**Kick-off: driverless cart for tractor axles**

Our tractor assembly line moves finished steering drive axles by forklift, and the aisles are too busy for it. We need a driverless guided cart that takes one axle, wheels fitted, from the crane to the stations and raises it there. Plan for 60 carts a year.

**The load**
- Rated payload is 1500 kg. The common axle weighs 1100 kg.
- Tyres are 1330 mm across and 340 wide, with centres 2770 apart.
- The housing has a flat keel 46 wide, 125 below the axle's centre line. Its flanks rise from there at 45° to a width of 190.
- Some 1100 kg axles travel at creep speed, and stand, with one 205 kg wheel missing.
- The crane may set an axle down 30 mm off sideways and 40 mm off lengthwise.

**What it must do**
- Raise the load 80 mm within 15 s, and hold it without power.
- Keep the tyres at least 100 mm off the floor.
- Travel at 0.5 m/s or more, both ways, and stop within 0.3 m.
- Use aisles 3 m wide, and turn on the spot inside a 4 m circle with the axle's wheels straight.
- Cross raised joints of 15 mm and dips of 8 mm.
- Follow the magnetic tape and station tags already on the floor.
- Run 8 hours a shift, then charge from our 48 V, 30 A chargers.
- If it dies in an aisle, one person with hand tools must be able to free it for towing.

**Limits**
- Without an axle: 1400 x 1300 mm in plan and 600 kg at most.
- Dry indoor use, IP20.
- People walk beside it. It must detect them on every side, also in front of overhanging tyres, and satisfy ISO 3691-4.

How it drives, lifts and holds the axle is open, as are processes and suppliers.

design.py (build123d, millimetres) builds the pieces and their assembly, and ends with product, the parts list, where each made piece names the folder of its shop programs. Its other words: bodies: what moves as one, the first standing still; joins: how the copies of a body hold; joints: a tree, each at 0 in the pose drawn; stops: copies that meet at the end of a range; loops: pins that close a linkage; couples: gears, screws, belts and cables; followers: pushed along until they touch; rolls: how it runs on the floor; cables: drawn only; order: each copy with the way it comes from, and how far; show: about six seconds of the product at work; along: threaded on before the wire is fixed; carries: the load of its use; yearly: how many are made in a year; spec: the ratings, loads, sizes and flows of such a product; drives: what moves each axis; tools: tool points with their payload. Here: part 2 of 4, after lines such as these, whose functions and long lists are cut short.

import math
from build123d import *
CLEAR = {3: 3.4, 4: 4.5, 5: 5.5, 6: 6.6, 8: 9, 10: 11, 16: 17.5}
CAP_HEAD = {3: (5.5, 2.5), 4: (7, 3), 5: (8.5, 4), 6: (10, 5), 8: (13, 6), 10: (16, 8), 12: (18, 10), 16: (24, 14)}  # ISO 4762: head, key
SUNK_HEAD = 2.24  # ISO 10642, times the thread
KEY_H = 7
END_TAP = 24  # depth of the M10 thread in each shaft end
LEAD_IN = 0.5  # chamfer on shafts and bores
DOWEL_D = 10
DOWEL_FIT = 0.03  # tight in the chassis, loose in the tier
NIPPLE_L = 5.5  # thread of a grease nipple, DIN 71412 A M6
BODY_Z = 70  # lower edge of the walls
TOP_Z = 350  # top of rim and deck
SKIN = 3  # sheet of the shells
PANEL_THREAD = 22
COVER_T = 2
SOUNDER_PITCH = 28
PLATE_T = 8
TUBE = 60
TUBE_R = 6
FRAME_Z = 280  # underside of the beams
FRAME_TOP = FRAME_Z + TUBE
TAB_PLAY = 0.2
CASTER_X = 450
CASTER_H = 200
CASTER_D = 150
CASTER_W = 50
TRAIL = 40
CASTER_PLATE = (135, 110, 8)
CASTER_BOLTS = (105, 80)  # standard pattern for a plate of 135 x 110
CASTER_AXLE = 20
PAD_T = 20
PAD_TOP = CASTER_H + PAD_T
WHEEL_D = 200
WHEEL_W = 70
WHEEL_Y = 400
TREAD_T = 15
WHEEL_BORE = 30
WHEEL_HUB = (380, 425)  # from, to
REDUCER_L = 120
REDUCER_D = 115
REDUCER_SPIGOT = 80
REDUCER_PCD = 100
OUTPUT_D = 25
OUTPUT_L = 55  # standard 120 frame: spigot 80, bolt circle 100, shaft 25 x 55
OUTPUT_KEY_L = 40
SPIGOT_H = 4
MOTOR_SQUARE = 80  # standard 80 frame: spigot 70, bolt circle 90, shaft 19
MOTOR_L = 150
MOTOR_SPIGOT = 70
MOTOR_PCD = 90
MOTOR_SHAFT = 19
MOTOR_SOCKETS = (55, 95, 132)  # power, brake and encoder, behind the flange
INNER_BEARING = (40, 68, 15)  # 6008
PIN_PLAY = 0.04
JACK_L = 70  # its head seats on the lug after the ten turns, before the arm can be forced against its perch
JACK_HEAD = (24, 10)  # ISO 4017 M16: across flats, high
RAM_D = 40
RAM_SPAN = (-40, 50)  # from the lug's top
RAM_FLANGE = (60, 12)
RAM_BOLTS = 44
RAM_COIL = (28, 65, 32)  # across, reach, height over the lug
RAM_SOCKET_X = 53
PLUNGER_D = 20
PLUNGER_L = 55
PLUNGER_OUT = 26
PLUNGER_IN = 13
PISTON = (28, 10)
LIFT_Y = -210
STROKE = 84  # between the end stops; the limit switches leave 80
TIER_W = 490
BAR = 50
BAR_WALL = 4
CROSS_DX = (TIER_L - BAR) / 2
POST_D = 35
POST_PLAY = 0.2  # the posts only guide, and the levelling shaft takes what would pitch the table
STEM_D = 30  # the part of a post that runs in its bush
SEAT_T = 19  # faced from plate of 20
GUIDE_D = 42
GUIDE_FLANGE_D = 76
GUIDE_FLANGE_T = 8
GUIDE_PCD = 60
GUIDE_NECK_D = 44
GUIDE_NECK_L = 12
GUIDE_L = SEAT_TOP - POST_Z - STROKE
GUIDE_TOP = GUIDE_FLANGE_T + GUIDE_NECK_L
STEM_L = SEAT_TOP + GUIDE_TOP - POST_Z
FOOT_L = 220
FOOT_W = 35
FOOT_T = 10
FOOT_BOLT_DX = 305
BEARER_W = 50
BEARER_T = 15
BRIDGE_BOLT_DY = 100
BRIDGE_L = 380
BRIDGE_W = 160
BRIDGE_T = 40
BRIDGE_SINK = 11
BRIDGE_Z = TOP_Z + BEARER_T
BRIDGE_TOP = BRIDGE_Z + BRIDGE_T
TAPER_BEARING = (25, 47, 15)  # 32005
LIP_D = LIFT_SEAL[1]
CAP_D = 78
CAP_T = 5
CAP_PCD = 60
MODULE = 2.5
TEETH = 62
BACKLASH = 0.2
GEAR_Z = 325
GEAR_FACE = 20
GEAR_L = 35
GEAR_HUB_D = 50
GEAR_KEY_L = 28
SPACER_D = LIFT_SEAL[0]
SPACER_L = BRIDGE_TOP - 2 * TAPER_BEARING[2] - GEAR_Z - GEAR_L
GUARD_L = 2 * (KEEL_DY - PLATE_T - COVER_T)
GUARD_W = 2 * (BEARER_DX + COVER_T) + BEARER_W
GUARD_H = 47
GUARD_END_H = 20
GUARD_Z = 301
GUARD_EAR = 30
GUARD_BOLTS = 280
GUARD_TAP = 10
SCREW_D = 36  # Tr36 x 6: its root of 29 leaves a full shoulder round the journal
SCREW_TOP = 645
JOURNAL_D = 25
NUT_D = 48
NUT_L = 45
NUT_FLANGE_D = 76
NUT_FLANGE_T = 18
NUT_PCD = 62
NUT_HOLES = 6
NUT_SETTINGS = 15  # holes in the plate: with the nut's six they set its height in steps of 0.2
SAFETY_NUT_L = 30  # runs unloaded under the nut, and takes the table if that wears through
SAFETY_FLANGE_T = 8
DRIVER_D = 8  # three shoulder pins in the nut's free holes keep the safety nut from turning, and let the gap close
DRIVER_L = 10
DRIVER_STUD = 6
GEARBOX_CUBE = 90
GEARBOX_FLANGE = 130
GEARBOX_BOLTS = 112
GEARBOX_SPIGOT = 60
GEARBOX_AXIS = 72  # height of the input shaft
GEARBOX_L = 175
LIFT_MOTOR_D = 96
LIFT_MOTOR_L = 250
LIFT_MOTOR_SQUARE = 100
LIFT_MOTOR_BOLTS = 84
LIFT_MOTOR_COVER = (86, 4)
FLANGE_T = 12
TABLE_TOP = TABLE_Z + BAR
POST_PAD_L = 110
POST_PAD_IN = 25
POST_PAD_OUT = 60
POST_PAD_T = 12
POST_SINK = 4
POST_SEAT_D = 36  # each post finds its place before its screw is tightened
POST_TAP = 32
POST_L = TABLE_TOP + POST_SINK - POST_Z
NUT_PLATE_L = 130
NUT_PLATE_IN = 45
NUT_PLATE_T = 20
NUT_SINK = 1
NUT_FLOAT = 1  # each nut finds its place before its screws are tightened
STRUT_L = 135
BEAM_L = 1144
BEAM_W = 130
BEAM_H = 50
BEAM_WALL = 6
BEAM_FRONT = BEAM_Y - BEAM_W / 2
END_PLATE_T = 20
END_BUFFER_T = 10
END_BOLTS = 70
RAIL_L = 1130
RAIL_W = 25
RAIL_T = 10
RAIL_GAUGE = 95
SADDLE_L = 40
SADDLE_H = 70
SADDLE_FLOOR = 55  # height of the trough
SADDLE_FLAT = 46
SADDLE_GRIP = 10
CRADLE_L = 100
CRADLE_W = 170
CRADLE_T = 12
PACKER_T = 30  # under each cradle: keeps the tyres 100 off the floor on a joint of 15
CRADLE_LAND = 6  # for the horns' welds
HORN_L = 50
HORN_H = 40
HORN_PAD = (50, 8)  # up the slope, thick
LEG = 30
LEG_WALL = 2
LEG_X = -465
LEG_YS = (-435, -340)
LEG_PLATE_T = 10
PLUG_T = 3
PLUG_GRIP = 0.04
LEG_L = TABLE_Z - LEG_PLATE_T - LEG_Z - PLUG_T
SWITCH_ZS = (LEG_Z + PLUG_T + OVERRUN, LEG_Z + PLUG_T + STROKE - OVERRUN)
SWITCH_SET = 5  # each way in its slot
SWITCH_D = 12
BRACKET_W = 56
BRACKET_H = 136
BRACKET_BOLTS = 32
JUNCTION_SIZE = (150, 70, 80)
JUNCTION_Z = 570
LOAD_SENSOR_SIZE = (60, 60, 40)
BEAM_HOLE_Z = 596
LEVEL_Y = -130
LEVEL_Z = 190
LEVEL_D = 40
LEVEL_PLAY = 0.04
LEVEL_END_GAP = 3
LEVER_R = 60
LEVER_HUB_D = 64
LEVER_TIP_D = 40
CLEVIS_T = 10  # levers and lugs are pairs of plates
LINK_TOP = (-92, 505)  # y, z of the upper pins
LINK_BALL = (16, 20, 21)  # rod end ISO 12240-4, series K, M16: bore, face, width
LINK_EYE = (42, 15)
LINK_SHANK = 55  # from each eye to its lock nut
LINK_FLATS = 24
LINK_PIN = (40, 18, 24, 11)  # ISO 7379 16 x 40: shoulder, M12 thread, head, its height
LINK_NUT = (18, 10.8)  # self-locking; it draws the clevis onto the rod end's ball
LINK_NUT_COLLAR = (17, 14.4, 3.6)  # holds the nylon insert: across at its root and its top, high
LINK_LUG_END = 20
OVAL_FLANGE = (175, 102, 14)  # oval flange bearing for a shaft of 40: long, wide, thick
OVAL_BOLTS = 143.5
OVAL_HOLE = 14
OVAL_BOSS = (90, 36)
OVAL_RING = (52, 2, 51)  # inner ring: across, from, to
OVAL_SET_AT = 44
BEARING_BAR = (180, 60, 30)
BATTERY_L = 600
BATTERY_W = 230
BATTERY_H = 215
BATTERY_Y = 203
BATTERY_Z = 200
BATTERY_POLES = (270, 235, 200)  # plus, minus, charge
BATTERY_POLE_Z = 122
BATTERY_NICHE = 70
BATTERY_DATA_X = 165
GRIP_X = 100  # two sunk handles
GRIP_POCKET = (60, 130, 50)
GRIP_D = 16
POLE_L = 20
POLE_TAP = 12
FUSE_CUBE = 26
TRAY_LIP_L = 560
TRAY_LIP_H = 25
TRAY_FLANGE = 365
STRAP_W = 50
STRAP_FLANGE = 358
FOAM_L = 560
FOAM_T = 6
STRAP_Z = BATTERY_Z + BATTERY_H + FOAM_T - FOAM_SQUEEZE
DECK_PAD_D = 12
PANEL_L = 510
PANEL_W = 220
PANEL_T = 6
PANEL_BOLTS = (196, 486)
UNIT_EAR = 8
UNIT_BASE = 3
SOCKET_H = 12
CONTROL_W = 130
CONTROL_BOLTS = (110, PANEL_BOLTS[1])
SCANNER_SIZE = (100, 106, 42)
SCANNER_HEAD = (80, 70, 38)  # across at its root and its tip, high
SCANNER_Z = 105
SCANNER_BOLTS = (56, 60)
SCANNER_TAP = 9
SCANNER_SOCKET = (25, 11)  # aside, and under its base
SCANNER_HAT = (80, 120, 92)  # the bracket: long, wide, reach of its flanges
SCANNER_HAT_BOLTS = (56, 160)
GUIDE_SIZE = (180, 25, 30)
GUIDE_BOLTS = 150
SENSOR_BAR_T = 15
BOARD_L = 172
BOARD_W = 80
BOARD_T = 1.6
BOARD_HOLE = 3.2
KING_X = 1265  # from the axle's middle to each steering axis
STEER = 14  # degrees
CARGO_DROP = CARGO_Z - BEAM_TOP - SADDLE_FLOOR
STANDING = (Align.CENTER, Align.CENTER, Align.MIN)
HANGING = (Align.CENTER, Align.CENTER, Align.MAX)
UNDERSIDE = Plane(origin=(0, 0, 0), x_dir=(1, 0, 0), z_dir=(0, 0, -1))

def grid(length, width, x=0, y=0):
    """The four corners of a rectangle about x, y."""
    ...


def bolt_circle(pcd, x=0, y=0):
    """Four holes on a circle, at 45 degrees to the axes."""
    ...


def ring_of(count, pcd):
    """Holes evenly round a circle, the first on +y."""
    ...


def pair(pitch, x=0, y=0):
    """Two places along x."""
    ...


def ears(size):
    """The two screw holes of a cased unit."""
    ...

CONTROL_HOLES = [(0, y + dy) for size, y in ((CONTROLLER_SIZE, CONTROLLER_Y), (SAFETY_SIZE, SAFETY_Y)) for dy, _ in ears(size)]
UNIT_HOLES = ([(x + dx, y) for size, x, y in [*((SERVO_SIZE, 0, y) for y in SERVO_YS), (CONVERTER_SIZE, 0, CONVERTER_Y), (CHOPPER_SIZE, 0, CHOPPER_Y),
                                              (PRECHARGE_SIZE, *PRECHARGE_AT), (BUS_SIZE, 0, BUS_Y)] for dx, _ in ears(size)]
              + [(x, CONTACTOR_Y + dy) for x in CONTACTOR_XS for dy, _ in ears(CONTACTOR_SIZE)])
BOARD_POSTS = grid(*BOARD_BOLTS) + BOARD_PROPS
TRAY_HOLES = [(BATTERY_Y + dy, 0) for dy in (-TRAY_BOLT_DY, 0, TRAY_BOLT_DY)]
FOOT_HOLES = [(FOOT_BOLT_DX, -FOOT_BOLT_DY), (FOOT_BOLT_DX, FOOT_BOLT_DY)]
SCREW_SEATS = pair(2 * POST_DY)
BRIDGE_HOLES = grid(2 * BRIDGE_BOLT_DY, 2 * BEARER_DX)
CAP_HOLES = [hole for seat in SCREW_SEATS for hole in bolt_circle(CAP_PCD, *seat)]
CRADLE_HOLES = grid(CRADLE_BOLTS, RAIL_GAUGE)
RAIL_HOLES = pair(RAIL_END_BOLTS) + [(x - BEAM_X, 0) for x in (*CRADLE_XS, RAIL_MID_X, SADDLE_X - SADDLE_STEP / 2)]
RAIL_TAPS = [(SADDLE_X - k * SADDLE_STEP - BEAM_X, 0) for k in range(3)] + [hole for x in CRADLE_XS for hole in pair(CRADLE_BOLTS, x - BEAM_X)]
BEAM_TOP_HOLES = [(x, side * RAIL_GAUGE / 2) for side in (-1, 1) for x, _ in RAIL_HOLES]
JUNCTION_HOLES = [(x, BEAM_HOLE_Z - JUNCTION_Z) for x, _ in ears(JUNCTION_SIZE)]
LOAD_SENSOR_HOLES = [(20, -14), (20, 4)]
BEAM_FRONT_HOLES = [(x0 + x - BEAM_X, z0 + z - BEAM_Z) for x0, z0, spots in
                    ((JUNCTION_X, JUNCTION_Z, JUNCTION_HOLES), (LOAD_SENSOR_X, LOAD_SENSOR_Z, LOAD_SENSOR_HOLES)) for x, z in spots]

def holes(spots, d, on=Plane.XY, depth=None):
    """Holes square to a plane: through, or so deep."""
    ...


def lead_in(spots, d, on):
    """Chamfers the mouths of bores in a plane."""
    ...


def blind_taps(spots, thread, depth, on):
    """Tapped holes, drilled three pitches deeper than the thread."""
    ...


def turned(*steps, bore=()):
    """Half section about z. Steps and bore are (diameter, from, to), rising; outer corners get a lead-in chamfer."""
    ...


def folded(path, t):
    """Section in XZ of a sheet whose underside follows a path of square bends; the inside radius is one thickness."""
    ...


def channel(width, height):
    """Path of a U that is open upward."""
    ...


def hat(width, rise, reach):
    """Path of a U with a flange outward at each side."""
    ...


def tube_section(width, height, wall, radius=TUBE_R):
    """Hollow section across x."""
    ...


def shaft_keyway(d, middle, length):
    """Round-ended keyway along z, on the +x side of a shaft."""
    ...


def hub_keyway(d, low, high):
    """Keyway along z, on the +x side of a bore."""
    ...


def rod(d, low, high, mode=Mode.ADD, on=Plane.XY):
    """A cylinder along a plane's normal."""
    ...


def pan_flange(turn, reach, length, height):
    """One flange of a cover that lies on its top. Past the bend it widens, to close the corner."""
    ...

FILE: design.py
def make_tier_foot():
    with BuildPart() as foot:
        with Locations((CROSS_DX - BAR / 2, 0, 0)):
            Box(FOOT_W, FOOT_L, FOOT_T, align=(Align.MAX, Align.CENTER, Align.MIN))
        holes(FOOT_HOLES, CLEAR[10])
        holes([(FOOT_BOLT_DX, 0)], DOWEL_D + DOWEL_FIT)
    return foot.part


BEARER_L = TIER_W - 2 * BAR
BEARER_EDGE = Plane(origin=(0, BEARER_W / 2, BEARER_T / 2), x_dir=(1, 0, 0), z_dir=(0, 1, 0))


def make_bridge_bearer():
    with BuildPart() as bearer:
        Box(BEARER_L, BEARER_W, BEARER_T, align=STANDING)
        holes(pair(2 * BRIDGE_BOLT_DY), 10)
        blind_taps(pair(GUARD_BOLTS), 5, GUARD_TAP, BEARER_EDGE)
    return bearer.part


GUARD_EAR_H, GUARD_HOLE_Z = BRIDGE_Z - GUARD_Z - GUARD_H, TOP_Z + BEARER_T / 2 - GUARD_Z


def make_gear_guard():
    with BuildPart() as guard:
        for turn in (0, 180):
            pan_flange(turn, GUARD_W / 2, GUARD_L, GUARD_H)
            pan_flange(turn + 90, GUARD_L / 2, GUARD_W, GUARD_END_H)
        with Locations(Plane.XY.offset(GUARD_H)), Locations(*grid(GUARD_W - COVER_T, GUARD_BOLTS)):
            Box(COVER_T, GUARD_EAR, GUARD_EAR_H, align=STANDING)
        holes(pair(GUARD_BOLTS, 0, GUARD_HOLE_Z), CLEAR[5], Plane.YZ)
    return guard.part


CAP_TAP, GEARBOX_TAP, BRIDGE_SINK_D, BRIDGE_R = 14, 20, 18, 12


def make_gear_bridge():
    top = Plane.XY.offset(BRIDGE_T)
    with BuildPart() as bridge:
        with BuildSketch():
            RectangleRounded(BRIDGE_L, BRIDGE_W, BRIDGE_R)
        extrude(amount=BRIDGE_T)
        holes(SCREW_SEATS, LIP_D)
        holes(SCREW_SEATS, TAPER_BEARING[1], top, 2 * TAPER_BEARING[2])
        holes([(0, 0)], GEARBOX_SPIGOT)
        lead_in(SCREW_SEATS, TAPER_BEARING[1], top)
        lead_in(SCREW_SEATS, LIP_D, UNDERSIDE)
        lead_in([(0, 0)], GEARBOX_SPIGOT, top)
        holes(BRIDGE_HOLES, CLEAR[10])
        holes(BRIDGE_HOLES, BRIDGE_SINK_D, top, BRIDGE_SINK)
        blind_taps(CAP_HOLES, 5, CAP_TAP, top)
        blind_taps(grid(GEARBOX_BOLTS, GEARBOX_BOLTS), 8, GEARBOX_TAP, top)
    return bridge.part


def make_bearing_cap():
    """Keeps the outer rings in their seat. The shims that take up their width's tolerance are not drawn"""
    with BuildPart() as cap:
        revolve(turned((CAP_D, 0, CAP_T), bore=[(LIP_D, 0, CAP_T)]), Axis.Z)
        with Locations(Plane.XY.offset(CAP_T)), Locations(*bolt_circle(CAP_PCD)):
            CounterSinkHole(CLEAR[5] / 2, SUNK_HEAD * 5 / 2, counter_sink_angle=90)
    return cap.part


def make_lift_gear():
    pitch, angle = MODULE * TEETH / 2, math.radians(20)
    base, root, tip = pitch * math.cos(angle), pitch - 1.25 * MODULE, pitch + MODULE
    involute = lambda a: math.tan(a) - a
    half = lambda r: (math.pi * MODULE / 2 - BACKLASH) / (2 * pitch) + involute(angle) - involute(math.acos(base / r))
    at = lambda r, tooth, side: Vector(r, 0).rotate(Axis.Z, math.degrees(side * half(r)) + 360 * tooth / TEETH)
    with BuildLine() as tooth:
        ThreePointArc(at(root, 0, -1), at(pitch, 0, -1), at(tip, 0, -1))
        RadiusArc(at(tip, 0, -1), at(tip, 0, 1), -tip)
        ThreePointArc(at(tip, 0, 1), at(pitch, 0, 1), at(root, 0, 1))
        RadiusArc(at(root, 0, 1), at(root, 1, -1), -root)
    with BuildPart() as gear:
        with BuildSketch():
            add(Face(Wire([edge.rotate(Axis.Z, 360 * k / TEETH) for k in range(TEETH) for edge in tooth.edges()])))
        extrude(amount=GEAR_FACE)
        revolve(turned((GEAR_HUB_D, 0, GEAR_L)), Axis.Z)
        holes([(0, 0)], JOURNAL_D)
        chamfer(gear.edges().filter_by(GeomType.CIRCLE).filter_by(lambda e: abs(e.radius - JOURNAL_D / 2) < 0.001), LEAD_IN)
        hub_keyway(JOURNAL_D, 0, GEAR_L)
    return gear.part


def make_gear_spacer():
    """One lies under each pair of bearings and one above it, as the screw's thrust collar; the seals run on them."""
    with BuildPart() as spacer:
        revolve(turned((SPACER_D, 0, SPACER_L), bore=[(JOURNAL_D + 0.1, 0, SPACER_L)]), Axis.Z)
    return spacer.part


GUIDE_NIPPLE = Plane(origin=(0, GUIDE_NECK_D / 2, GUIDE_TOP - GUIDE_NECK_L / 2), x_dir=(1, 0, 0), z_dir=(0, 1, 0))


def make_guide_bush():
    with BuildPart() as bush:
        revolve(turned((GUIDE_D - 2, -GUIDE_L, -SEAT_T - 5), (GUIDE_D - 0.04, -SEAT_T - 5, 0), (GUIDE_FLANGE_D, 0, GUIDE_FLANGE_T),
                       (GUIDE_NECK_D, GUIDE_FLANGE_T, GUIDE_TOP), bore=[(STEM_D, -GUIDE_L, GUIDE_TOP)]), Axis.Z)
        holes(bolt_circle(GUIDE_PCD), CLEAR[6])
        holes([(0, 0)], 6, GUIDE_NIPPLE, GUIDE_NECK_D / 2)
    return bush.part


def make_guide_post():
    with BuildPart() as post:
        revolve(turned((STEM_D - POST_PLAY, 0, STEM_L), (POST_D - POST_PLAY, STEM_L, POST_L)), Axis.Z)
        blind_taps([(0, 0)], 16, POST_TAP, Plane.XY.offset(POST_L))
        blind_taps([(0, 0)], 10, END_TAP, Plane.XY)
    return post.part


# Lift: table


def make_post_pad():
    with BuildPart() as pad:
        with BuildSketch():
            with Locations((0, -POST_PAD_IN)):
                RectangleRounded(POST_PAD_L, POST_PAD_IN + POST_PAD_OUT, 15, align=(Align.CENTER, Align.MIN))
        extrude(amount=POST_PAD_T)
        holes([(0, 0)], CLEAR[16])
        holes([(0, 0)], POST_SEAT_D, Plane.XY.offset(POST_PAD_T), POST_SINK)
        lead_in([(0, 0)], POST_SEAT_D, Plane.XY.offset(POST_PAD_T))
    return pad.part


def make_nut_plate():
    with BuildPart() as plate:
        with BuildSketch():
            with Locations((0, -NUT_PLATE_IN)):
                RectangleRounded(NUT_PLATE_L, NUT_PLATE_IN + POST_PAD_OUT, 10, align=(Align.CENTER, Align.MIN))
        extrude(amount=NUT_PLATE_T)
        holes([(0, 0)], NUT_D + NUT_FLOAT)
        holes([(0, 0)], NUT_FLANGE_D + 2 * NUT_FLOAT, UNDERSIDE, NUT_SINK)
        holes(ring_of(NUT_SETTINGS, NUT_PCD), 6 + NUT_FLOAT)
    return plate.part


def make_beam_strut():
    with BuildPart() as strut:
        extrude(tube_section(BAR, BAR, BAR_WALL), STRUT_L / 2, both=True)
    return strut.part


BEAM_R = BEAM_WALL + 2


def make_carrier_beam():
    with BuildPart() as beam:
        extrude(tube_section(BEAM_W, BEAM_H, BEAM_WALL, BEAM_R), BEAM_L / 2, both=True)
        holes(BEAM_TOP_HOLES, 6, Plane.XY.offset(BEAM_H / 2), 2 * BEAM_WALL)
        holes(BEAM_FRONT_HOLES, 4, Plane.XZ.offset(BEAM_W / 2), 2 * BEAM_WALL)
    return beam.part


def make_beam_cap():
    with BuildPart() as cap:
        with BuildSketch():
            RectangleRounded(BEAM_W, BEAM_H, BEAM_R)
        extrude(amount=PLATE_T)
        holes(pair(END_BOLTS), 8)
    return cap.part


def make_end_plate():
    with BuildPart() as plate:
        Box(BEAM_W, BEAM_H, END_PLATE_T, align=STANDING)
        holes(pair(END_BOLTS), CLEAR[8])
    return plate.part


def make_end_buffer():
    with BuildPart() as buffer:
        with BuildSketch():
            RectangleRounded(BEAM_W, BEAM_H, 3)
        extrude(amount=END_BUFFER_T)
        holes(pair(END_BOLTS), CAP_HEAD[8][0] + 3)
    return buffer.part


def make_rail():
    with BuildPart() as rail:
        Box(RAIL_L, RAIL_W, RAIL_T, align=STANDING)
        with Locations(Plane.XY.offset(RAIL_T)), Locations(*RAIL_HOLES):
            CounterSinkHole(CLEAR[6] / 2, SUNK_HEAD * 6 / 2, counter_sink_angle=90)
        holes(RAIL_TAPS, 8)
    return rail.part


SADDLE_SINK_D, SADDLE_TONGUE, SLEEVE_D, SLEEVE_HEAD = 16, RAIL_GAUGE - RAIL_W - 1, 12, 1.5


def make_saddle():
    mouth = SADDLE_FLAT / 2 + SADDLE_H - SADDLE_FLOOR
    right = [(SADDLE_TONGUE / 2, 0), (SADDLE_TONGUE / 2, RAIL_T), (BEAM_W / 2, RAIL_T), (BEAM_W / 2, SADDLE_H), (mouth, SADDLE_H), (SADDLE_FLAT / 2, SADDLE_FLOOR)]
    with BuildPart() as saddle:
        with BuildSketch(Plane.XZ):
            Polygon(*right, *((-x, z) for x, z in right[::-1]), align=None)
        extrude(amount=SADDLE_L / 2, both=True)
        holes(pair(RAIL_GAUGE), SLEEVE_D)
        holes(pair(RAIL_GAUGE), SADDLE_SINK_D, Plane.XY.offset(SADDLE_H), SADDLE_H - RAIL_T - SADDLE_GRIP)
    return saddle.part


def make_cradle_foot():
    with BuildPart() as foot:
        with BuildSketch():
            RectangleRounded(CRADLE_L, CRADLE_W, 6)
        extrude(amount=CRADLE_T)
        holes(CRADLE_HOLES, CLEAR[8])
    return foot.part


def make_cradle_packer():
    with BuildPart() as packer:
        Box(CRADLE_L, CRADLE_W, PACKER_T, align=STANDING)
        holes(CRADLE_HOLES, CLEAR[8])
    return packer.part


HORN_TOE = SADDLE_FLAT / 2 + HORN_PAD[1] * math.sqrt(2) + RAIL_T + PACKER_T + CRADLE_T - SADDLE_FLOOR
HORN_HEEL = CRADLE_W / 2 - CRADLE_LAND
HORN_SLOPE = Plane(origin=(HORN_TOE, 0, 0), x_dir=(1, 0, 1), z_dir=(-1, 0, 1))


def make_cradle_horn():
    """x runs across the axle from its middle. The slope lies one pad's thickness under the housing's flank of 45 degrees."""
    with BuildPart() as horn:
        with BuildSketch(Plane.XZ):
            Polygon((HORN_TOE, 0), (HORN_HEEL, 0), (HORN_HEEL, HORN_H), (HORN_TOE + HORN_H, HORN_H), align=None)
        extrude(amount=HORN_L / 2, both=True)
    return horn.part


def make_cradle_pad():
    with BuildPart() as pad:
        with BuildSketch():
            RectangleRounded(HORN_PAD[0], HORN_L, 3, align=(Align.MIN, Align.CENTER))
        extrude(amount=HORN_PAD[1])
    return pad.part


LEG_PLATE_L, LEG_PLATE_W, LEG_R = LEG_YS[1] - LEG_YS[0] + LEG + 10, LEG + 10, LEG_WALL + 1


def make_leg_plate():
    with BuildPart() as plate:
        Box(LEG_PLATE_L, LEG_PLATE_W, LEG_PLATE_T, align=STANDING)
    return plate.part


def make_leg():
    with BuildPart() as leg:
        extrude(tube_section(LEG, LEG, LEG_WALL, LEG_R), LEG_L / 2, both=True)
    return leg.part


SWITCH_HOLES = [(LEG_X + CASTER_X, z - CASTER_H - PAD_T / 2) for z in SWITCH_ZS]


def make_switch_bracket():
    with BuildPart() as bracket:
        with BuildSketch():
            with Locations((0, -PAD_T / 2)):
                RectangleRounded(BRACKET_W, BRACKET_H, 5, align=(Align.CENTER, Align.MIN))
            with Locations(*SWITCH_HOLES):
                SlotCenterToCenter(2 * SWITCH_SET, SWITCH_D + 2 * TAB_PLAY, rotation=90, mode=Mode.SUBTRACT)
        extrude(amount=SKIN)
        holes(pair(BRACKET_BOLTS), CLEAR[6])
    return bracket.part


# Lift: levelling shaft

BEARING_DX = CROSS_DX - PLATE_T / 2 - BEARING_BAR[2]  # from the screws to each bearing's face
LEVEL_L = 2 * (BEARING_DX - LEVEL_END_GAP)
LEVER_WAY = Vector(0, math.sqrt(LEVER_R ** 2 - STROKE ** 2 / 4), -STROKE / 2)  # the levers lie level at half stroke
LINK_FOOT = Vector(0, LEVEL_Y, LEVEL_Z) + LEVER_WAY
LINK_WAY = Vector(0, *LINK_TOP) - LINK_FOOT


def make_levelling_shaft():
    with BuildPart() as shaft:
        revolve(turned((LEVEL_D - LEVEL_PLAY, 0, LEVEL_L)), Axis.Z)
    return shaft.part


def tapered_arm(hub, tip, reach):
    """Outline round a hub at the origin and a smaller tip on x."""
    lean = math.asin((hub - tip) / 2 / reach)
    edge = lambda x, d, side: (x + d / 2 * math.sin(lean), side * d / 2 * math.cos(lean))
    with BuildSketch() as outline:
        with BuildLine():
            ThreePointArc(edge(0, hub, 1), (-hub / 2, 0), edge(0, hub, -1))
            Line(edge(0, hub, -1), edge(reach, tip, -1))
            ThreePointArc(edge(reach, tip, -1), (reach + tip / 2, 0), edge(reach, tip, 1))
            Line(edge(reach, tip, 1), edge(0, hub, 1))
        make_face()
    return outline.sketch


def make_levelling_lever():
    with BuildPart() as lever:
        extrude(tapered_arm(LEVER_HUB_D, LEVER_TIP_D, LEVER_R), CLEVIS_T)
        holes([(0, 0)], LEVEL_D + TAB_PLAY)
        holes([(LEVER_R, 0)], LINK_BALL[0])
    return lever.part


def make_link_lug():
    """Hangs under the carrier beam and butts against the rear bar; its pin is the origin."""
    (y, z), r = LINK_TOP, LEVER_TIP_D / 2
    top, front, back = TABLE_TOP - z, BEAM_FRONT + BEAM_R - y, LIFT_Y + TIER_W / 2 - BAR - y
    with BuildPart() as lug:
        with BuildSketch() as outline:
            Polygon((-r, -r), (r, -r), (back, top - BAR + TUBE_R), (back, top), (front, top), (front, top - LINK_LUG_END), align=None)
            fillet(outline.vertices().group_by(Axis.Y)[0], r)
        extrude(amount=CLEVIS_T)
        holes([(0, 0)], LINK_BALL[0])
    return lug.part


# Battery and electrics

TRAY_PATH = hat(2 * CROSS_DX - TUBE - 4, FRAME_TOP - BATTERY_Z + SKIN, TRAY_FLANGE)
TRAY_LIP_PATH = channel(BATTERY_W + 4 * SKIN, TRAY_LIP_H)
TRAY_FLANGE_HOLES = [(x, y - BATTERY_Y) for x in (-CROSS_DX, CROSS_DX) for y, _ in TRAY_HOLES]
STRAP_PATH = hat(BATTERY_L + 2 * SKIN + 2, STRAP_Z - FRAME_TOP - SKIN, STRAP_FLANGE)


def make_battery_tray():
    with BuildPart() as tray:
        extrude(folded(TRAY_PATH, SKIN), BATTERY_W / 2, both=True)
        extrude(folded(TRAY_LIP_PATH, SKIN).rotate(Axis.Z, 90), TRAY_LIP_L / 2, both=True)
        holes(TRAY_FLANGE_HOLES, CLEAR[6])
    return tray.part


def make_battery_strap():
    with BuildPart() as strap:
        extrude(folded(STRAP_PATH, SKIN), STRAP_W / 2, both=True)
        holes(pair(2 * CROSS_DX), CLEAR[6])
    return strap.part


def make_electrical_plate():
    with BuildPart() as plate:
        with BuildSketch():
            RectangleRounded(PANEL_W, PANEL_L, 6)
        extrude(amount=PANEL_T)
        holes(grid(*PANEL_BOLTS), CLEAR[5])
        holes(UNIT_HOLES, 4)
    return plate.part


def make_control_plate():
    with BuildPart() as plate:
        with BuildSketch():
            RectangleRounded(CONTROL_W, PANEL_L, 6)
        extrude(amount=PANEL_T)
        holes(grid(*CONTROL_BOLTS), CLEAR[5])
        holes(CONTROL_HOLES, 4)
    return plate.part


SCANNER_PATH = hat(SCANNER_HAT[1], SCANNER_Z + SKIN - BODY_Z, SCANNER_HAT[2])


def make_scanner_bracket():
    with BuildPart() as bracket:
        extrude(folded(SCANNER_PATH, SKIN), SCANNER_HAT[0] / 2, both=True)
        holes(grid(*SCANNER_BOLTS[::-1]) + grid(*SCANNER_HAT_BOLTS[::-1]), CLEAR[5])
    return bracket.part


def make_sensor_bar():
    with BuildPart() as bar:
        Box(GUIDE_SIZE[0], GUIDE_SIZE[1], SENSOR_BAR_T, align=STANDING)
        holes(pair(GUIDE_BOLTS), CLEAR[5])
    return bar.part


def make_brake_board():
    with BuildPart() as board:
        Box(BOARD_L, BOARD_W, BOARD_T, align=STANDING)
        holes(BOARD_POSTS, BOARD_HOLE)
    return board.part


# Bought: fasteners and bearings


def hexagon(flats, low, high, mode=Mode.ADD):
    with BuildSketch(Plane.XY.offset(low)) as outline:
        RegularPolygon(flats / 2, 6, major_radius=False)
    extrude(outline.sketch, high - low, mode=mode)


def make_cap_screw(thread, length):
    head, key = CAP_HEAD[thread]
    with BuildPart() as screw:
        revolve(turned((thread, -length, 0), (head, 0, thread)), Axis.Z)
        hexagon(key, 0.45 * thread, thread, Mode.SUBTRACT)
    return screw.part


def make_sunk_screw(thread, length):
    with BuildPart() as screw:
        rod(thread, -length, 0)
        Cone(thread / 2, SUNK_HEAD * thread / 2, (SUNK_HEAD - 1) * thread / 2, align=HANGING)
        hexagon(CAP_HEAD[thread][1] - 1, -0.4 * thread, 0, Mode.SUBTRACT)
    return screw.part


def make_button_screw(thread, length):
    with BuildPart() as screw:
        rod(1.75 * thread, 0, 0.55 * thread)
        fillet(screw.edges().sort_by(Axis.Z)[-1], 0.45 * thread)
        rod(thread, -length, 0)
        hexagon(CAP_HEAD[thread][1] - 1, 0.2 * thread, thread, Mode.SUBTRACT)
    return screw.part


def make_nut(thread, flats, height):
    with BuildPart() as nut:
        hexagon(flats, 0, height)
        holes([(0, 0)], thread)
    return nut.part


def make_link_nut():
    (flats, height), (root, top, collar) = LINK_NUT, LINK_NUT_COLLAR
    with BuildPart() as nut:
        hexagon(flats, 0, height)
        with Locations((0, 0, height)):
            Cone(root / 2, top / 2, collar, align=STANDING)
        holes([(0, 0)], 12)
    return nut.part


def make_ring(bore, outside, width):
    """A washer, a bearing's ring or a seal."""
    with BuildPart() as ring:
        rod(outside, 0, width)
        holes([(0, 0)], bore)
    return ring.part


def make_inner_ring(bearing):
    bore, outside, width = bearing
    return make_ring(bore, bore + 0.3 * (outside - bore), width)


def make_outer_ring(bearing):
    """The outer ring with the rolling elements and seals, which lie a little behind its faces."""
    bore, outside, width = bearing
    with BuildPart() as ring:
        rod(outside, 0, width)
        holes([(0, 0)], bore + 0.3 * (outside - bore) + 0.1)
        for z in (0, width):
            holes([(0, 0)], outside - 0.3 * (outside - bore), Plane.XY.offset(z), 0.5)
    return ring.part


def make_pin(d, length):
    with BuildPart() as pin:
        revolve(turned((d, 0, length)), Axis.Z)
    return pin.part


def make_jack_screw():
    with BuildPart() as screw:
        revolve(turned((16, -JACK_L, 0)), Axis.Z)
        hexagon(JACK_HEAD[0], 0, JACK_HEAD[1])
    return screw.part


def make_set_screw(thread, length):
    with BuildPart() as screw:
        revolve(turned((thread, -length, 0)), Axis.Z)
        hexagon(thread / 2, -length / 2, 0, Mode.SUBTRACT)
    return screw.part


def make_link_pin():
    shoulder, stud, head, high = LINK_PIN
    with BuildPart() as pin:
        revolve(turned((12, -shoulder - stud, -shoulder), (LINK_BALL[0] - PIN_PLAY, -shoulder, 0), (head, 0, high)), Axis.Z)
        hexagon(8, high / 2, high, Mode.SUBTRACT)
    return pin.part


def make_levelling_link():
    """Two rod ends with their lock nuts, on a hexagon turnbuckle along x. The balls are drawn in one with their eyes"""
    (bore, face, width), (eye, thick), length = LINK_BALL, LINK_EYE, LINK_WAY.length
    ends = [(0, 0), (length, 0)]
    with BuildPart() as link:
        with Locations(*ends):
            Cylinder(eye / 2, thick)
            Cylinder(face / 2, width)
        rod(thick - 1, bore, length - bore, on=Plane.YZ)
        with BuildSketch(Plane.YZ.offset(LINK_SHANK)):
            RegularPolygon(LINK_FLATS / 2, 6, major_radius=False)
        extrude(amount=length - 2 * LINK_SHANK)
        holes(ends, bore)
    return link.part


RACE_RING = (60, 15, 27)  # the balls' track: across, from, to
SET_SCREW_L = 8
SET_FACE = Plane(origin=(OVAL_RING[0] / 2, 0, OVAL_SET_AT), x_dir=(0, 1, 0), z_dir=(1, 0, 0))


def make_flange_bearing():
    """The cast housing with its self-aligning outer ring."""
    (length, width, t), (race, low, high) = OVAL_FLANGE, RACE_RING
    with BuildPart() as housing:
        for turn in (0, 180):
            extrude(tapered_arm(width, length - OVAL_BOLTS, OVAL_BOLTS / 2).rotate(Axis.Z, turn), t)
        rod(OVAL_BOSS[0], 0, OVAL_BOSS[1])
        holes([(0, 0)], OVAL_RING[0] + 1)
        rod(race + HUB_PLAY, low - HUB_PLAY, high + HUB_PLAY, Mode.SUBTRACT)
        holes(pair(OVAL_BOLTS), OVAL_HOLE)
    return housing.part

def make_flange_bearing_ring():
    with BuildPart() as ring:
        rod(*OVAL_RING)
        rod(*RACE_RING)
        holes([(0, 0)], LEVEL_D)
        holes([(0, 0)], 8, SET_FACE, OVAL_RING[0] / 2)
    return ring.part


PISTON_Z = PAD_TOP - FRAME_Z + PLUNGER_L


def make_rocker_lock():
    """A cylinder with its oil store, spring and valve inside; the valve's coil points along x, its socket down."""
    (flange, t), (coil, reach, z) = RAM_FLANGE, RAM_COIL
    with BuildPart() as lock:
        revolve(turned((RAM_D, *RAM_SPAN)), Axis.Z)
        with BuildSketch():
            RectangleRounded(flange, flange, 6)
        extrude(amount=t)
        rod(coil, 0, reach, on=Plane(origin=(0, 0, z), z_dir=(1, 0, 0)))
        rod(12, 0, coil / 2 + SOCKET_H, on=Plane(origin=(RAM_SOCKET_X, 0, z), z_dir=(0, 0, -1)))
        rod(PLUNGER_D + HUB_PLAY, RAM_SPAN[0], PISTON_Z, Mode.SUBTRACT)
        rod(PISTON[0] + HUB_PLAY, PISTON_Z - PLUNGER_OUT, PISTON_Z + PISTON[1] + PLUNGER_IN, Mode.SUBTRACT)
        holes(grid(RAM_BOLTS, RAM_BOLTS), CLEAR[6], Plane.XY.offset(t), t)
    return lock.part


def make_lock_plunger():
    with BuildPart() as plunger:
        rod(PLUNGER_D, PISTON_Z - PLUNGER_L, PISTON_Z)
        fillet(plunger.edges().sort_by(Axis.Z)[0], 3)
        rod(PISTON[0], PISTON_Z, PISTON_Z + PISTON[1])
    return plunger.part


def make_grease_nipple():
    with BuildPart() as nipple:
        rod(6, -NIPPLE_L, 0)
        hexagon(7, 0, 3)
        rod(4.5, 3, 5)
        revolve(turned((6.5, 5, 8)), Axis.Z)
    return nipple.part


def make_key(shaft, length):
    with BuildPart() as key:
        extrude(shaft_keyway(shaft, 0, length), KEY_H)
    return key.part


STANDOFF_STUD, STANDOFF_TAP = 6, 8


def make_standoff(thread, flats, height):
    with BuildPart() as standoff:
        hexagon(flats, 0, height)
        rod(thread, -STANDOFF_STUD, 0)
        holes([(0, 0)], thread, Plane.XY.offset(height), STANDOFF_TAP)
    return standoff.part


def make_grommet(hole):
    with BuildPart() as grommet:
        revolve(turned((hole + 0.4, -PLATE_T, 0), (hole + 6, 0, 3), bore=[(hole - 6, -PLATE_T, 3)]), Axis.Z)
    return grommet.part


def make_tube_plug(size, wall, radius):
    with BuildPart() as plug:
        with BuildSketch():
            RectangleRounded(size, size, radius)
        extrude(amount=PLUG_T)
        with BuildSketch(Plane.XY.offset(PLUG_T)):
            RectangleRounded(size - 2 * wall + PLUG_GRIP, size - 2 * wall + PLUG_GRIP, radius)
        extrude(amount=15)
    return plug.part


def make_saddle_sleeve():
    with BuildPart() as sleeve:
        rod(SLEEVE_D - 0.2, 0, SADDLE_GRIP)
        rod(SADDLE_SINK_D - 1, SADDLE_GRIP, SADDLE_GRIP + SLEEVE_HEAD)
        holes([(0, 0)], CLEAR[8])
    return sleeve.part


def make_deck_pad():
    with BuildPart() as pad:
        Cone(0.42 * DECK_PAD_D, DECK_PAD_D / 2, TOP_Z - SKIN - FRAME_TOP, align=HANGING)
    return pad.part


def make_foam_strip():
    with BuildPart() as strip:
        Box(FOAM_L, STRAP_W - 10, FOAM_T, align=HANGING)
    return strip.part


# Bought: casters, wheels and drive units

RACE_D, RACE_Z, KINGPIN_D, FORK_T, HUB_PLAY = 96, 178, 30, 5, 0.1


def make_caster_plate():
    length, width, t = CASTER_PLATE
    with BuildPart() as plate:
        with BuildSketch(Plane.XY.offset(CASTER_H - t)):
            RectangleRounded(length, width, 12)
        extrude(amount=t)
        holes(grid(*CASTER_BOLTS), CLEAR[10], Plane.XY.offset(CASTER_H))
        rod(RACE_D, RACE_Z, CASTER_H - t)
        rod(KINGPIN_D - HUB_PLAY, RACE_Z - 14, RACE_Z)
        rod(KINGPIN_D + 12, RACE_Z - 20, RACE_Z - 14)
    return plate.part


def make_caster_fork():
    inside, crown, axle = CASTER_W + 3, RACE_Z - 14 + HUB_PLAY, (-TRAIL, CASTER_D / 2)
    with BuildPart() as fork:
        with BuildSketch(Plane.XZ) as side:
            Polygon((-TRAIL - 22, axle[1] - 20), (-TRAIL + 16, axle[1] - 20), (34, crown), (34, RACE_Z - 1), (-TRAIL - 8, RACE_Z - 1), align=None)
            fillet(side.vertices().group_by(Axis.Y)[0], 14)
        extrude(amount=inside / 2 + FORK_T, both=True)
        with Locations((0, 0, crown)):
            Box(2 * CASTER_D, inside, CASTER_H, align=HANGING, mode=Mode.SUBTRACT)
        rod(RACE_D, crown, RACE_Z)
        holes([(0, 0)], KINGPIN_D)
        with Locations(Plane.XZ), Locations(axle):
            Cylinder(CASTER_AXLE / 2 - HUB_PLAY / 2, inside)
    return fork.part


def make_caster_wheel():
    with BuildPart() as wheel:
        Cylinder(CASTER_D / 2, CASTER_W)
        fillet(wheel.edges().filter_by(GeomType.CIRCLE), 5)
        for side in (-1, 1):
            holes([(0, 0)], CASTER_D - 40, Plane.XY.offset(side * CASTER_W / 2), 14)
        Cylinder(26, CASTER_W + 3 - 2 * HUB_PLAY)
        holes([(0, 0)], CASTER_AXLE)
    return wheel.part


def make_wheel_tread():
    with BuildPart() as tread:
        rod(WHEEL_D, WHEEL_Y - WHEEL_W / 2, WHEEL_Y + WHEEL_W / 2)
        fillet(tread.edges().filter_by(GeomType.CIRCLE), 5)
        holes([(0, 0)], WHEEL_D - 2 * TREAD_T, Plane.XY.offset(WHEEL_Y))
    return tread.part


def make_wheel_hub():
    rim, middle = WHEEL_D - 2 * TREAD_T, Plane.XY.offset(WHEEL_Y)
    with BuildPart() as hub:
        rod(rim, WHEEL_Y - WHEEL_W / 2, WHEEL_Y + WHEEL_W / 2)
        for side in (-1, 1):
            holes([(0, 0)], rim - 18, middle.offset(side * WHEEL_W / 2), WHEEL_W / 2 - 7)
        rod(2 * WHEEL_BORE, *WHEEL_HUB)
        holes([(0, 0)], WHEEL_BORE, middle)
        hub_keyway(WHEEL_BORE, *WHEEL_HUB)
    return hub.part


COUPLING_D, COUPLING_L, REDUCER_TAP, MOTOR_TAP, MOTOR_FLANGE_T = 44, 40, 18, 14, 8
SUN_D, COLLAR_L, CARRIER_L, REDUCER_REACH, GEARBOX_REACH = 16, 8, 60, REDUCER_L - 45, GEARBOX_L - 21


def input_room(on, reach):
    """The pilot and the room for the input coupling, in the face that takes a motor."""
    holes([(0, 0)], MOTOR_SPIGOT, on, SPIGOT_H)
    holes([(0, 0)], COUPLING_D + HUB_PLAY, on, COUPLING_L + HUB_PLAY)
    holes([(0, 0)], SUN_D + HUB_PLAY, on, reach + 2)
    rod(COUPLING_D + 6 + HUB_PLAY, -COUPLING_L - HUB_PLAY, COLLAR_L - COUPLING_L + HUB_PLAY, Mode.SUBTRACT, on)


def make_reducer_case():
    back = Plane.XY.offset(-REDUCER_L)
    with BuildPart() as case:
        revolve(turned((REDUCER_D - 15, 25 - REDUCER_L, -70), (REDUCER_D, -70, 0), (REDUCER_SPIGOT - 0.04, 0, SPIGOT_H)), Axis.Z)
        with BuildSketch(back):
            RectangleRounded(MOTOR_SQUARE + 10, MOTOR_SQUARE + 10, 8)
        extrude(amount=25)
        holes([(0, 0)], INNER_BEARING[1] - 8, Plane.XY.offset(SPIGOT_H), SPIGOT_H)
        holes([(0, 0)], 50 + HUB_PLAY, Plane.XY, CARRIER_L)
        rod(70 + HUB_PLAY, -CARRIER_L - HUB_PLAY, HUB_PLAY - 25, Mode.SUBTRACT)
        input_room(back.rotated((180, 0, 0)), REDUCER_REACH)
        holes(bolt_circle(REDUCER_PCD), 10, Plane.XY, REDUCER_TAP)
        holes(bolt_circle(MOTOR_PCD), 5, back, MOTOR_TAP)
    return case.part


def make_reducer_output():
    with BuildPart() as shaft:
        revolve(turned((70, -CARRIER_L, -25), (50, -25, 0), (OUTPUT_D - 0.02, 0, OUTPUT_L)), Axis.Z)
        holes([(0, 0)], SUN_D + 0.5, Plane.XY.offset(-CARRIER_L), 16)
        extrude(shaft_keyway(OUTPUT_D, OUTPUT_L - 5 - OUTPUT_KEY_L / 2, OUTPUT_KEY_L), KEY_H)
    return shaft.part


def make_input_coupling(reach):
    with BuildPart() as coupling:
        rod(SUN_D, COUPLING_L, reach)
        rod(COUPLING_D, SPIGOT_H + 1, COUPLING_L)
        rod(COUPLING_D + 6, COUPLING_L - COLLAR_L, COUPLING_L)
        holes([(0, 0)], MOTOR_SHAFT, Plane.XY, COUPLING_L - 4)
        Box(MOTOR_SHAFT / 2 + 2.8, 6, COUPLING_L - 4, align=(Align.MIN, Align.CENTER, Align.MIN), mode=Mode.SUBTRACT)
    return coupling.part


ROTOR_D, ROTOR_SPAN = 44, (-85, -15)


def make_motor_rotor():
    with BuildPart() as rotor:
        revolve(turned((12, -135, ROTOR_SPAN[0]), (ROTOR_D, *ROTOR_SPAN), (MOTOR_SHAFT - 0.02, ROTOR_SPAN[1], COUPLING_L - 5)), Axis.Z)
        with Locations((0, 0, 8)):
            Box(MOTOR_SHAFT / 2 + 2.5, 6, 25, align=(Align.MIN, Align.CENTER, Align.MIN))
    return rotor.part


def rotor_room():
    """The motor's pilot, and the room in which its rotor turns."""
    rod(MOTOR_SPIGOT - 0.04, 0, SPIGOT_H - 1)
    rod(12 + HUB_PLAY, -136, 0, Mode.SUBTRACT)
    rod(ROTOR_D + 1, ROTOR_SPAN[0] - HUB_PLAY, ROTOR_SPAN[1] + HUB_PLAY, Mode.SUBTRACT)
    rod(MOTOR_SHAFT + 0.05, ROTOR_SPAN[1], SPIGOT_H, Mode.SUBTRACT)


def make_drive_motor():
    with BuildPart() as motor:
        with BuildSketch() as stator:
            Rectangle(MOTOR_SQUARE, MOTOR_SQUARE)
            chamfer(stator.vertices(), 24)
        extrude(amount=-MOTOR_SOCKETS[1] - 20)
        rod(MOTOR_SQUARE - 6, -MOTOR_L, 0)
        with BuildSketch():
            RectangleRounded(MOTOR_SQUARE, MOTOR_SQUARE, 6)
        extrude(amount=-MOTOR_FLANGE_T)
        with Locations(*((0, 0, -z) for z in MOTOR_SOCKETS)):
            Box(MOTOR_SQUARE / 2 + SOCKET_H, 20, 20, align=(Align.MIN, Align.CENTER, Align.CENTER))
        with Locations((0, 0, -MOTOR_SOCKETS[2])):  # the safety encoder's socket
            Box(MOTOR_SQUARE / 2 + SOCKET_H, 20, 20, align=(Align.MAX, Align.CENTER, Align.CENTER))
        rotor_room()
        holes(bolt_circle(MOTOR_PCD), CLEAR[5], depth=MOTOR_FLANGE_T)
    return motor.part


GEARBOX_INPUT = Plane(origin=(GEARBOX_L, 0, GEARBOX_AXIS), x_dir=(0, 1, 0), z_dir=(1, 0, 0))
CROWN_D, CROWN_SPAN = 64, (GEARBOX_AXIS + 12, GEARBOX_AXIS + 30)
GEARBOX_TOP, GEAR_KEY_Z = GEARBOX_AXIS + GEARBOX_CUBE / 2, GEAR_Z + GEAR_L / 2 + 0.5


def make_gearbox_case():
    with BuildPart() as case:
        with BuildSketch():
            RectangleRounded(GEARBOX_FLANGE, GEARBOX_FLANGE, 9)
        extrude(amount=FLANGE_T)
        with BuildSketch():
            RectangleRounded(GEARBOX_CUBE, GEARBOX_CUBE, 6)
        extrude(amount=GEARBOX_TOP)
        rod(GEARBOX_SPIGOT - 0.04, -SPIGOT_H, 0)
        rod(GEARBOX_CUBE - 4, -GEARBOX_L, 0, on=GEARBOX_INPUT)
        with BuildSketch(GEARBOX_INPUT):
            RectangleRounded(LIFT_MOTOR_SQUARE, LIFT_MOTOR_SQUARE, 8)
        extrude(amount=-25)
        rod(40 + HUB_PLAY, -SPIGOT_H, CROWN_SPAN[0], Mode.SUBTRACT)
        rod(CROWN_D + HUB_PLAY, CROWN_SPAN[0] - HUB_PLAY, CROWN_SPAN[1] + HUB_PLAY, Mode.SUBTRACT)
        input_room(GEARBOX_INPUT, GEARBOX_REACH)
        holes(grid(GEARBOX_BOLTS, GEARBOX_BOLTS), CLEAR[8], depth=FLANGE_T)
        holes(grid(LIFT_MOTOR_BOLTS, LIFT_MOTOR_BOLTS), 6, GEARBOX_INPUT, MOTOR_TAP + 2)
    return case.part


def make_gearbox_cap():
    with BuildPart() as cap:
        revolve(turned((CROWN_D + 6, GEARBOX_TOP, GEARBOX_TOP + 16)), Axis.Z)
    return cap.part


def make_gearbox_output():
    end, shoulder = GEAR_Z + 1 - BRIDGE_TOP, GEAR_Z + GEAR_L - BRIDGE_TOP
    with BuildPart() as shaft:
        revolve(turned((JOURNAL_D - 0.02, end, shoulder), (40, shoulder, CROWN_SPAN[0]), (CROWN_D, *CROWN_SPAN)), Axis.Z)
        extrude(shaft_keyway(JOURNAL_D, GEAR_KEY_Z - BRIDGE_TOP, GEAR_KEY_L), KEY_H)
        holes([(0, 0)], 10, Plane.XY.offset(end), END_TAP)
    return shaft.part


TERMINAL_BOX, TERMINAL_SOCKETS = (70, 92, 42), [(-1, 78), (-1, 57), (1, 78)]  # across, high, long; side and height for power, encoder, brake
TERMINAL_LID = Plane(origin=(0, 0, 4 - LIFT_MOTOR_L), x_dir=(-1, 0, 0), z_dir=(0, 0, -1))
TERMINAL_SCREWS, TERMINAL_TAP = grid(54, 24, 0, 72), 10


def make_lift_motor():
    across, high, long = TERMINAL_BOX
    with BuildPart() as motor:
        revolve(turned((LIFT_MOTOR_D, -LIFT_MOTOR_L, -185), (LIFT_MOTOR_D - 4, -185, -180), (LIFT_MOTOR_D, -180, 0)), Axis.Z)
        with BuildSketch():
            RectangleRounded(LIFT_MOTOR_SQUARE, LIFT_MOTOR_SQUARE, 8)
        extrude(amount=-FLANGE_T)
        with BuildSketch(Plane.XY.offset(4 - LIFT_MOTOR_L)):
            RectangleRounded(across, high, 4, align=(Align.CENTER, Align.MIN))
        extrude(amount=long - 4)
        for side, z in TERMINAL_SOCKETS:
            rod(16, 0, across / 2 + SOCKET_H, on=Plane(origin=(0, z, long / 2 - LIFT_MOTOR_L), z_dir=(side, 0, 0)))
        holes(TERMINAL_SCREWS, 4, TERMINAL_LID, TERMINAL_TAP)
        rod(LIFT_MOTOR_COVER[0], -LIFT_MOTOR_L - LIFT_MOTOR_COVER[1], -LIFT_MOTOR_L)
        rotor_room()
        holes(grid(LIFT_MOTOR_BOLTS, LIFT_MOTOR_BOLTS), CLEAR[6], depth=FLANGE_T)
    return motor.part


def make_lead_screw():  # thread drawn plain
    end, top = GEAR_Z + 1 - BRIDGE_TOP, SCREW_TOP - BRIDGE_TOP
    with BuildPart() as screw:
        revolve(turned((JOURNAL_D, end, SPACER_L), (SCREW_D, SPACER_L, top)), Axis.Z)
        extrude(shaft_keyway(JOURNAL_D, GEAR_KEY_Z - BRIDGE_TOP, GEAR_KEY_L), KEY_H, mode=Mode.SUBTRACT)
        for z in (end, top):
            holes([(0, 0)], 10, Plane.XY.offset(z), END_TAP)
    return screw.part


NUT_BORE, NUT_NIPPLE = SCREW_D + 0.2, Plane(origin=(NUT_FLANGE_D / 2, 0, -NUT_FLANGE_T / 2), x_dir=(0, 1, 0), z_dir=(1, 0, 0))


def make_lead_nut():
    with BuildPart() as nut:
        revolve(turned((NUT_FLANGE_D, -NUT_FLANGE_T, 0), (NUT_D, 0, NUT_L), bore=[(NUT_BORE, -NUT_FLANGE_T, NUT_L)]), Axis.Z)
        holes(ring_of(NUT_HOLES, NUT_PCD), 6)
        holes([(0, 0)], 6, NUT_NIPPLE, NUT_FLANGE_D / 2)
    return nut.part


DRIVER_HOLES = ring_of(NUT_HOLES, NUT_PCD)[1::2]


def make_safety_nut():
    with BuildPart() as nut:
        revolve(turned((NUT_D, -SAFETY_NUT_L, -SAFETY_FLANGE_T), (NUT_FLANGE_D, -SAFETY_FLANGE_T, 0), bore=[(NUT_BORE, -SAFETY_NUT_L, 0)]), Axis.Z)
        holes(DRIVER_HOLES, DRIVER_D + 2 * TAB_PLAY, Plane.XY, SAFETY_FLANGE_T)
    return nut.part


def make_safety_nut_pin():
    head, key = CAP_HEAD[DRIVER_D]
    with BuildPart() as pin:
        revolve(turned((6, -DRIVER_STUD, 0), (DRIVER_D, 0, DRIVER_L), (head, DRIVER_L, DRIVER_L + key)), Axis.Z)
        hexagon(4, DRIVER_L + key / 2, DRIVER_L + key, Mode.SUBTRACT)
    return pin.part


# Bought: electrics


def make_cased_unit(size, sockets, stagger=0):
    """A drive, controller or power part: a case on a base with two ears, and keyed sockets on top, in one row or staggered in two."""
    length, width, height = size
    with BuildPart() as unit:
        Box(length + 4 * UNIT_EAR, width, UNIT_BASE, align=STANDING)
        with BuildSketch():
            RectangleRounded(length, width, 3)
        extrude(amount=height)
        if sockets:
            with BuildSketch(Plane.XY.offset(height)):
                with Locations(*((x, stagger * (-1) ** k) for k, x in enumerate(sockets))):
                    Trapezoid(18, 24, 85)
            extrude(amount=SOCKET_H)
        holes(ears(size), CLEAR[4])
    return unit.part


POLE_FACES = [Plane(origin=(x, BATTERY_NICHE - BATTERY_W / 2 - POLE_L, BATTERY_POLE_Z), x_dir=(1, 0, 0), z_dir=(0, -1, 0)) for x in BATTERY_POLES]

DATA_FACE = Plane(origin=(BATTERY_DATA_X, BATTERY_NICHE - BATTERY_W / 2 - POLE_L, BATTERY_POLE_Z), x_dir=(1, 0, 0), z_dir=(0, -1, 0))


def make_battery():
    niche = (BATTERY_L / 2, -BATTERY_W / 2, BATTERY_H)
    with BuildPart() as battery:
        Box(BATTERY_L, BATTERY_W, BATTERY_H, align=STANDING)
        fillet(battery.edges(), 6)
        with Locations(niche):
            Box(2 * (BATTERY_L / 2 - BATTERY_DATA_X + 25), 2 * BATTERY_NICHE, 2 * (BATTERY_H - BATTERY_POLE_Z + 25), mode=Mode.SUBTRACT)
        for pole in POLE_FACES:
            rod(24, -POLE_L, 0, on=pole)
            holes([(0, 0)], 8, pole, POLE_TAP)
        rod(12, -POLE_L, 0, on=DATA_FACE)
        with Locations(Plane.XY.offset(BATTERY_H)), Locations(*pair(2 * GRIP_X)):
            Box(*GRIP_POCKET, align=HANGING, mode=Mode.SUBTRACT)
        with Locations(Plane.XZ), Locations(*pair(2 * GRIP_X, 0, BATTERY_H - GRIP_D / 2 - 2)):
            Cylinder(GRIP_D / 2, GRIP_POCKET[1])
    return battery.part


def make_pole_fuse():
    """A terminal fuse under its insulating cap, with the M8 screw that holds it and the cable's lug on the pole."""
    with BuildPart() as fuse:
        with BuildSketch():
            RectangleRounded(FUSE_CUBE, FUSE_CUBE, 4)
        extrude(amount=FUSE_CUBE)
        rod(8, 2 - POLE_TAP, 0)
    return fuse.part


def make_sensor(size, spots, thread, sockets):
    """A potted sensor with screw holes through it, and M12 sockets on its ends: (side, offset)."""
    length, width, height = size
    with BuildPart() as sensor:
        with BuildSketch():
            RectangleRounded(length, width, 4)
        extrude(amount=height)
        for side, y in sockets:
            rod(12, 0, length / 2 + SOCKET_H, on=Plane(origin=(0, y, height / 2), z_dir=(side, 0, 0)))
        holes(spots, CLEAR[thread])
    return sensor.part


LOAD_SOCKET_X, JUNCTION_SOCKETS = -20, (0, 45)  # the junction box has a gland and a socket


def make_load_sensor():
    """Its socket points down, where there is room for the plug."""
    _, high, deep = LOAD_SENSOR_SIZE
    with BuildPart() as sensor:
        add(make_sensor(LOAD_SENSOR_SIZE, LOAD_SENSOR_HOLES, 4, []))
        rod(12, 0, high / 2 + SOCKET_H, on=Plane(origin=(LOAD_SOCKET_X, 0, deep / 2), z_dir=(0, -1, 0)))
    return sensor.part


def make_scanner():
    """z runs from its base to its head; it looks along x."""
    (length, width, height), (root, tip, high) = SCANNER_SIZE, SCANNER_HEAD
    with BuildPart() as scanner:
        with BuildSketch():
            RectangleRounded(length, width, 10)
        extrude(amount=height)
        with Locations(((length - root) / 2 - 1, 0, height)):
            Cone(root / 2, tip / 2, high, align=STANDING)
        rod(12, 0, length / 2 + SOCKET_H, on=Plane(origin=(0, *SCANNER_SOCKET), z_dir=(-1, 0, 0)))
        holes(grid(*SCANNER_BOLTS), 5, UNDERSIDE, SCANNER_TAP)
    return scanner.part


def make_junction_box():
    length, high, deep = JUNCTION_SIZE
    with BuildPart() as box:
        Box(length, high, deep, align=STANDING)
        fillet(box.edges().filter_by(Axis.X).group_by(Axis.Z)[-1], 6)
        with Locations((0, BEAM_HOLE_Z - JUNCTION_Z, 0)):
            Box(length + 4 * UNIT_EAR, 16, UNIT_BASE, align=STANDING)
        holes(JUNCTION_HOLES, CLEAR[4])
        for x, d in zip(JUNCTION_SOCKETS, (16, 12)):
            rod(d, 0, high / 2 + SOCKET_H, on=Plane(origin=(x, 0, deep / 2), z_dir=(0, -1, 0)))
    return box.part


SWITCH_L, SWITCH_GAP, NECK_L = 50, 2, 40


def make_limit_switch():
    with BuildPart() as switch:
        rod(SWITCH_D, -SWITCH_L, 0)
    return switch.part


def make_panel_fitting(d, height, recess=0):
    """A bezel on the panel's face, and behind it a threaded M22 neck. The contact blocks that clip on it are drawn as part of the neck"""
    with BuildPart() as fitting:
        rod(d, 0, height)
        fillet(fitting.edges().sort_by(Axis.Z)[-1], min(height / 2, d / 8))
        rod(PANEL_THREAD, -NECK_L, 0)
        if recess:
            holes([(0, 0)], recess, Plane.XY.offset(height), height / 2)
    return fitting.part


BEZEL_H = 8


def make_stop_head():
    with BuildPart() as head:
        rod(40, BEZEL_H + 6, BEZEL_H + 18)
        fillet(head.edges().sort_by(Axis.Z)[-1], 8)
        rod(20, BEZEL_H / 2, BEZEL_H + 6)
    return head.part


def make_power_cap():
    with BuildPart() as cap:
        rod(30, BEZEL_H / 2, BEZEL_H + 4)
        fillet(cap.edges().sort_by(Axis.Z)[-1], 4)
    return cap.part


def switch_grip(length, z):
    with BuildSketch(Plane.XY.offset(z)) as grip:
        SlotOverall(length, length / 4)
    extrude(grip.sketch, 14)


def make_key_switch():
    with BuildPart() as switch:
        add(make_panel_fitting(30, BEZEL_H))
        switch_grip(34, BEZEL_H)
    return switch.part


ISOLATOR_D, ISOLATOR_L, ISOLATOR_NECK, ISOLATOR_STUDS, KEY_STEM = 46, 36, 12, 24, 12


def make_isolator():
    """Its body lies behind the panel, with two covered studs; its M22 neck comes through to a nut outside."""
    with BuildPart() as isolator:
        rod(ISOLATOR_D, -COVER_T - ISOLATOR_L, -COVER_T)
        rod(PANEL_THREAD, -COVER_T, ISOLATOR_NECK)
        with Locations(Plane.XY.offset(-COVER_T - ISOLATOR_L)), Locations(*pair(ISOLATOR_STUDS)):
            Cylinder(8, SOCKET_H, align=HANGING)
        holes([(0, 0)], KEY_STEM, Plane.XY.offset(ISOLATOR_NECK), ISOLATOR_NECK)
    return isolator.part


def make_isolator_key():  # the bayonet that keeps it in is not drawn
    with BuildPart() as key:
        rod(KEY_STEM, 0, ISOLATOR_NECK + 2)
        switch_grip(44, ISOLATOR_NECK + 2)
    return key.part


SOUNDER_D, SOUNDER_H, SOUNDER_TAP = 50, 28, 10


def make_sounder():
    with BuildPart() as sounder:
        rod(SOUNDER_D, 0, SOUNDER_H)
        holes(pair(SOUNDER_PITCH), 4, depth=SOUNDER_TAP)
    return sounder.part


# The cargo: a tractor's steering drive axle, x along it

ARM_X, CYLINDER_AT, CYLINDER_D, CYLINDER_SPAN = KING_X - 120, (-150, -5), 100, (310, 950)
KNUCKLES = [Pos(side * KING_X, 0, 0) * Rot(0, 0, STEER) * Rot(0, side * 90, 0) for side in (-1, 1)]  # z outward


def along_x(y, z):
    return Plane(origin=(0, y, z), x_dir=(0, 1, 0), z_dir=(1, 0, 0))


def axle_section(half, top, x):
    """Eight-sided section of the housing; its keel lies in the saddle, its flanks in the cradles."""
    keel = SADDLE_FLAT / 2
    right = [(keel, -CARGO_DROP), (half, half - keel - CARGO_DROP), (half, top - half / 2), (half / 2, top)]
    with BuildSketch(Plane.YZ.offset(x)) as section:
        Polygon(*right, *((-y, z) for y, z in right[::-1]), align=None)
    return section.sketch


NOSE = Plane(origin=(-420, 0, 20), x_dir=(1, 0, 0), z_dir=(0, -1, 0))
SENSOR_PLATE_AT = (570, 0)


def bolt_heads(spots, on, high=10):
    with BuildSketch(on) as heads:
        with Locations(*spots):
            RegularPolygon(10, 6)
    extrude(heads.sketch, high)
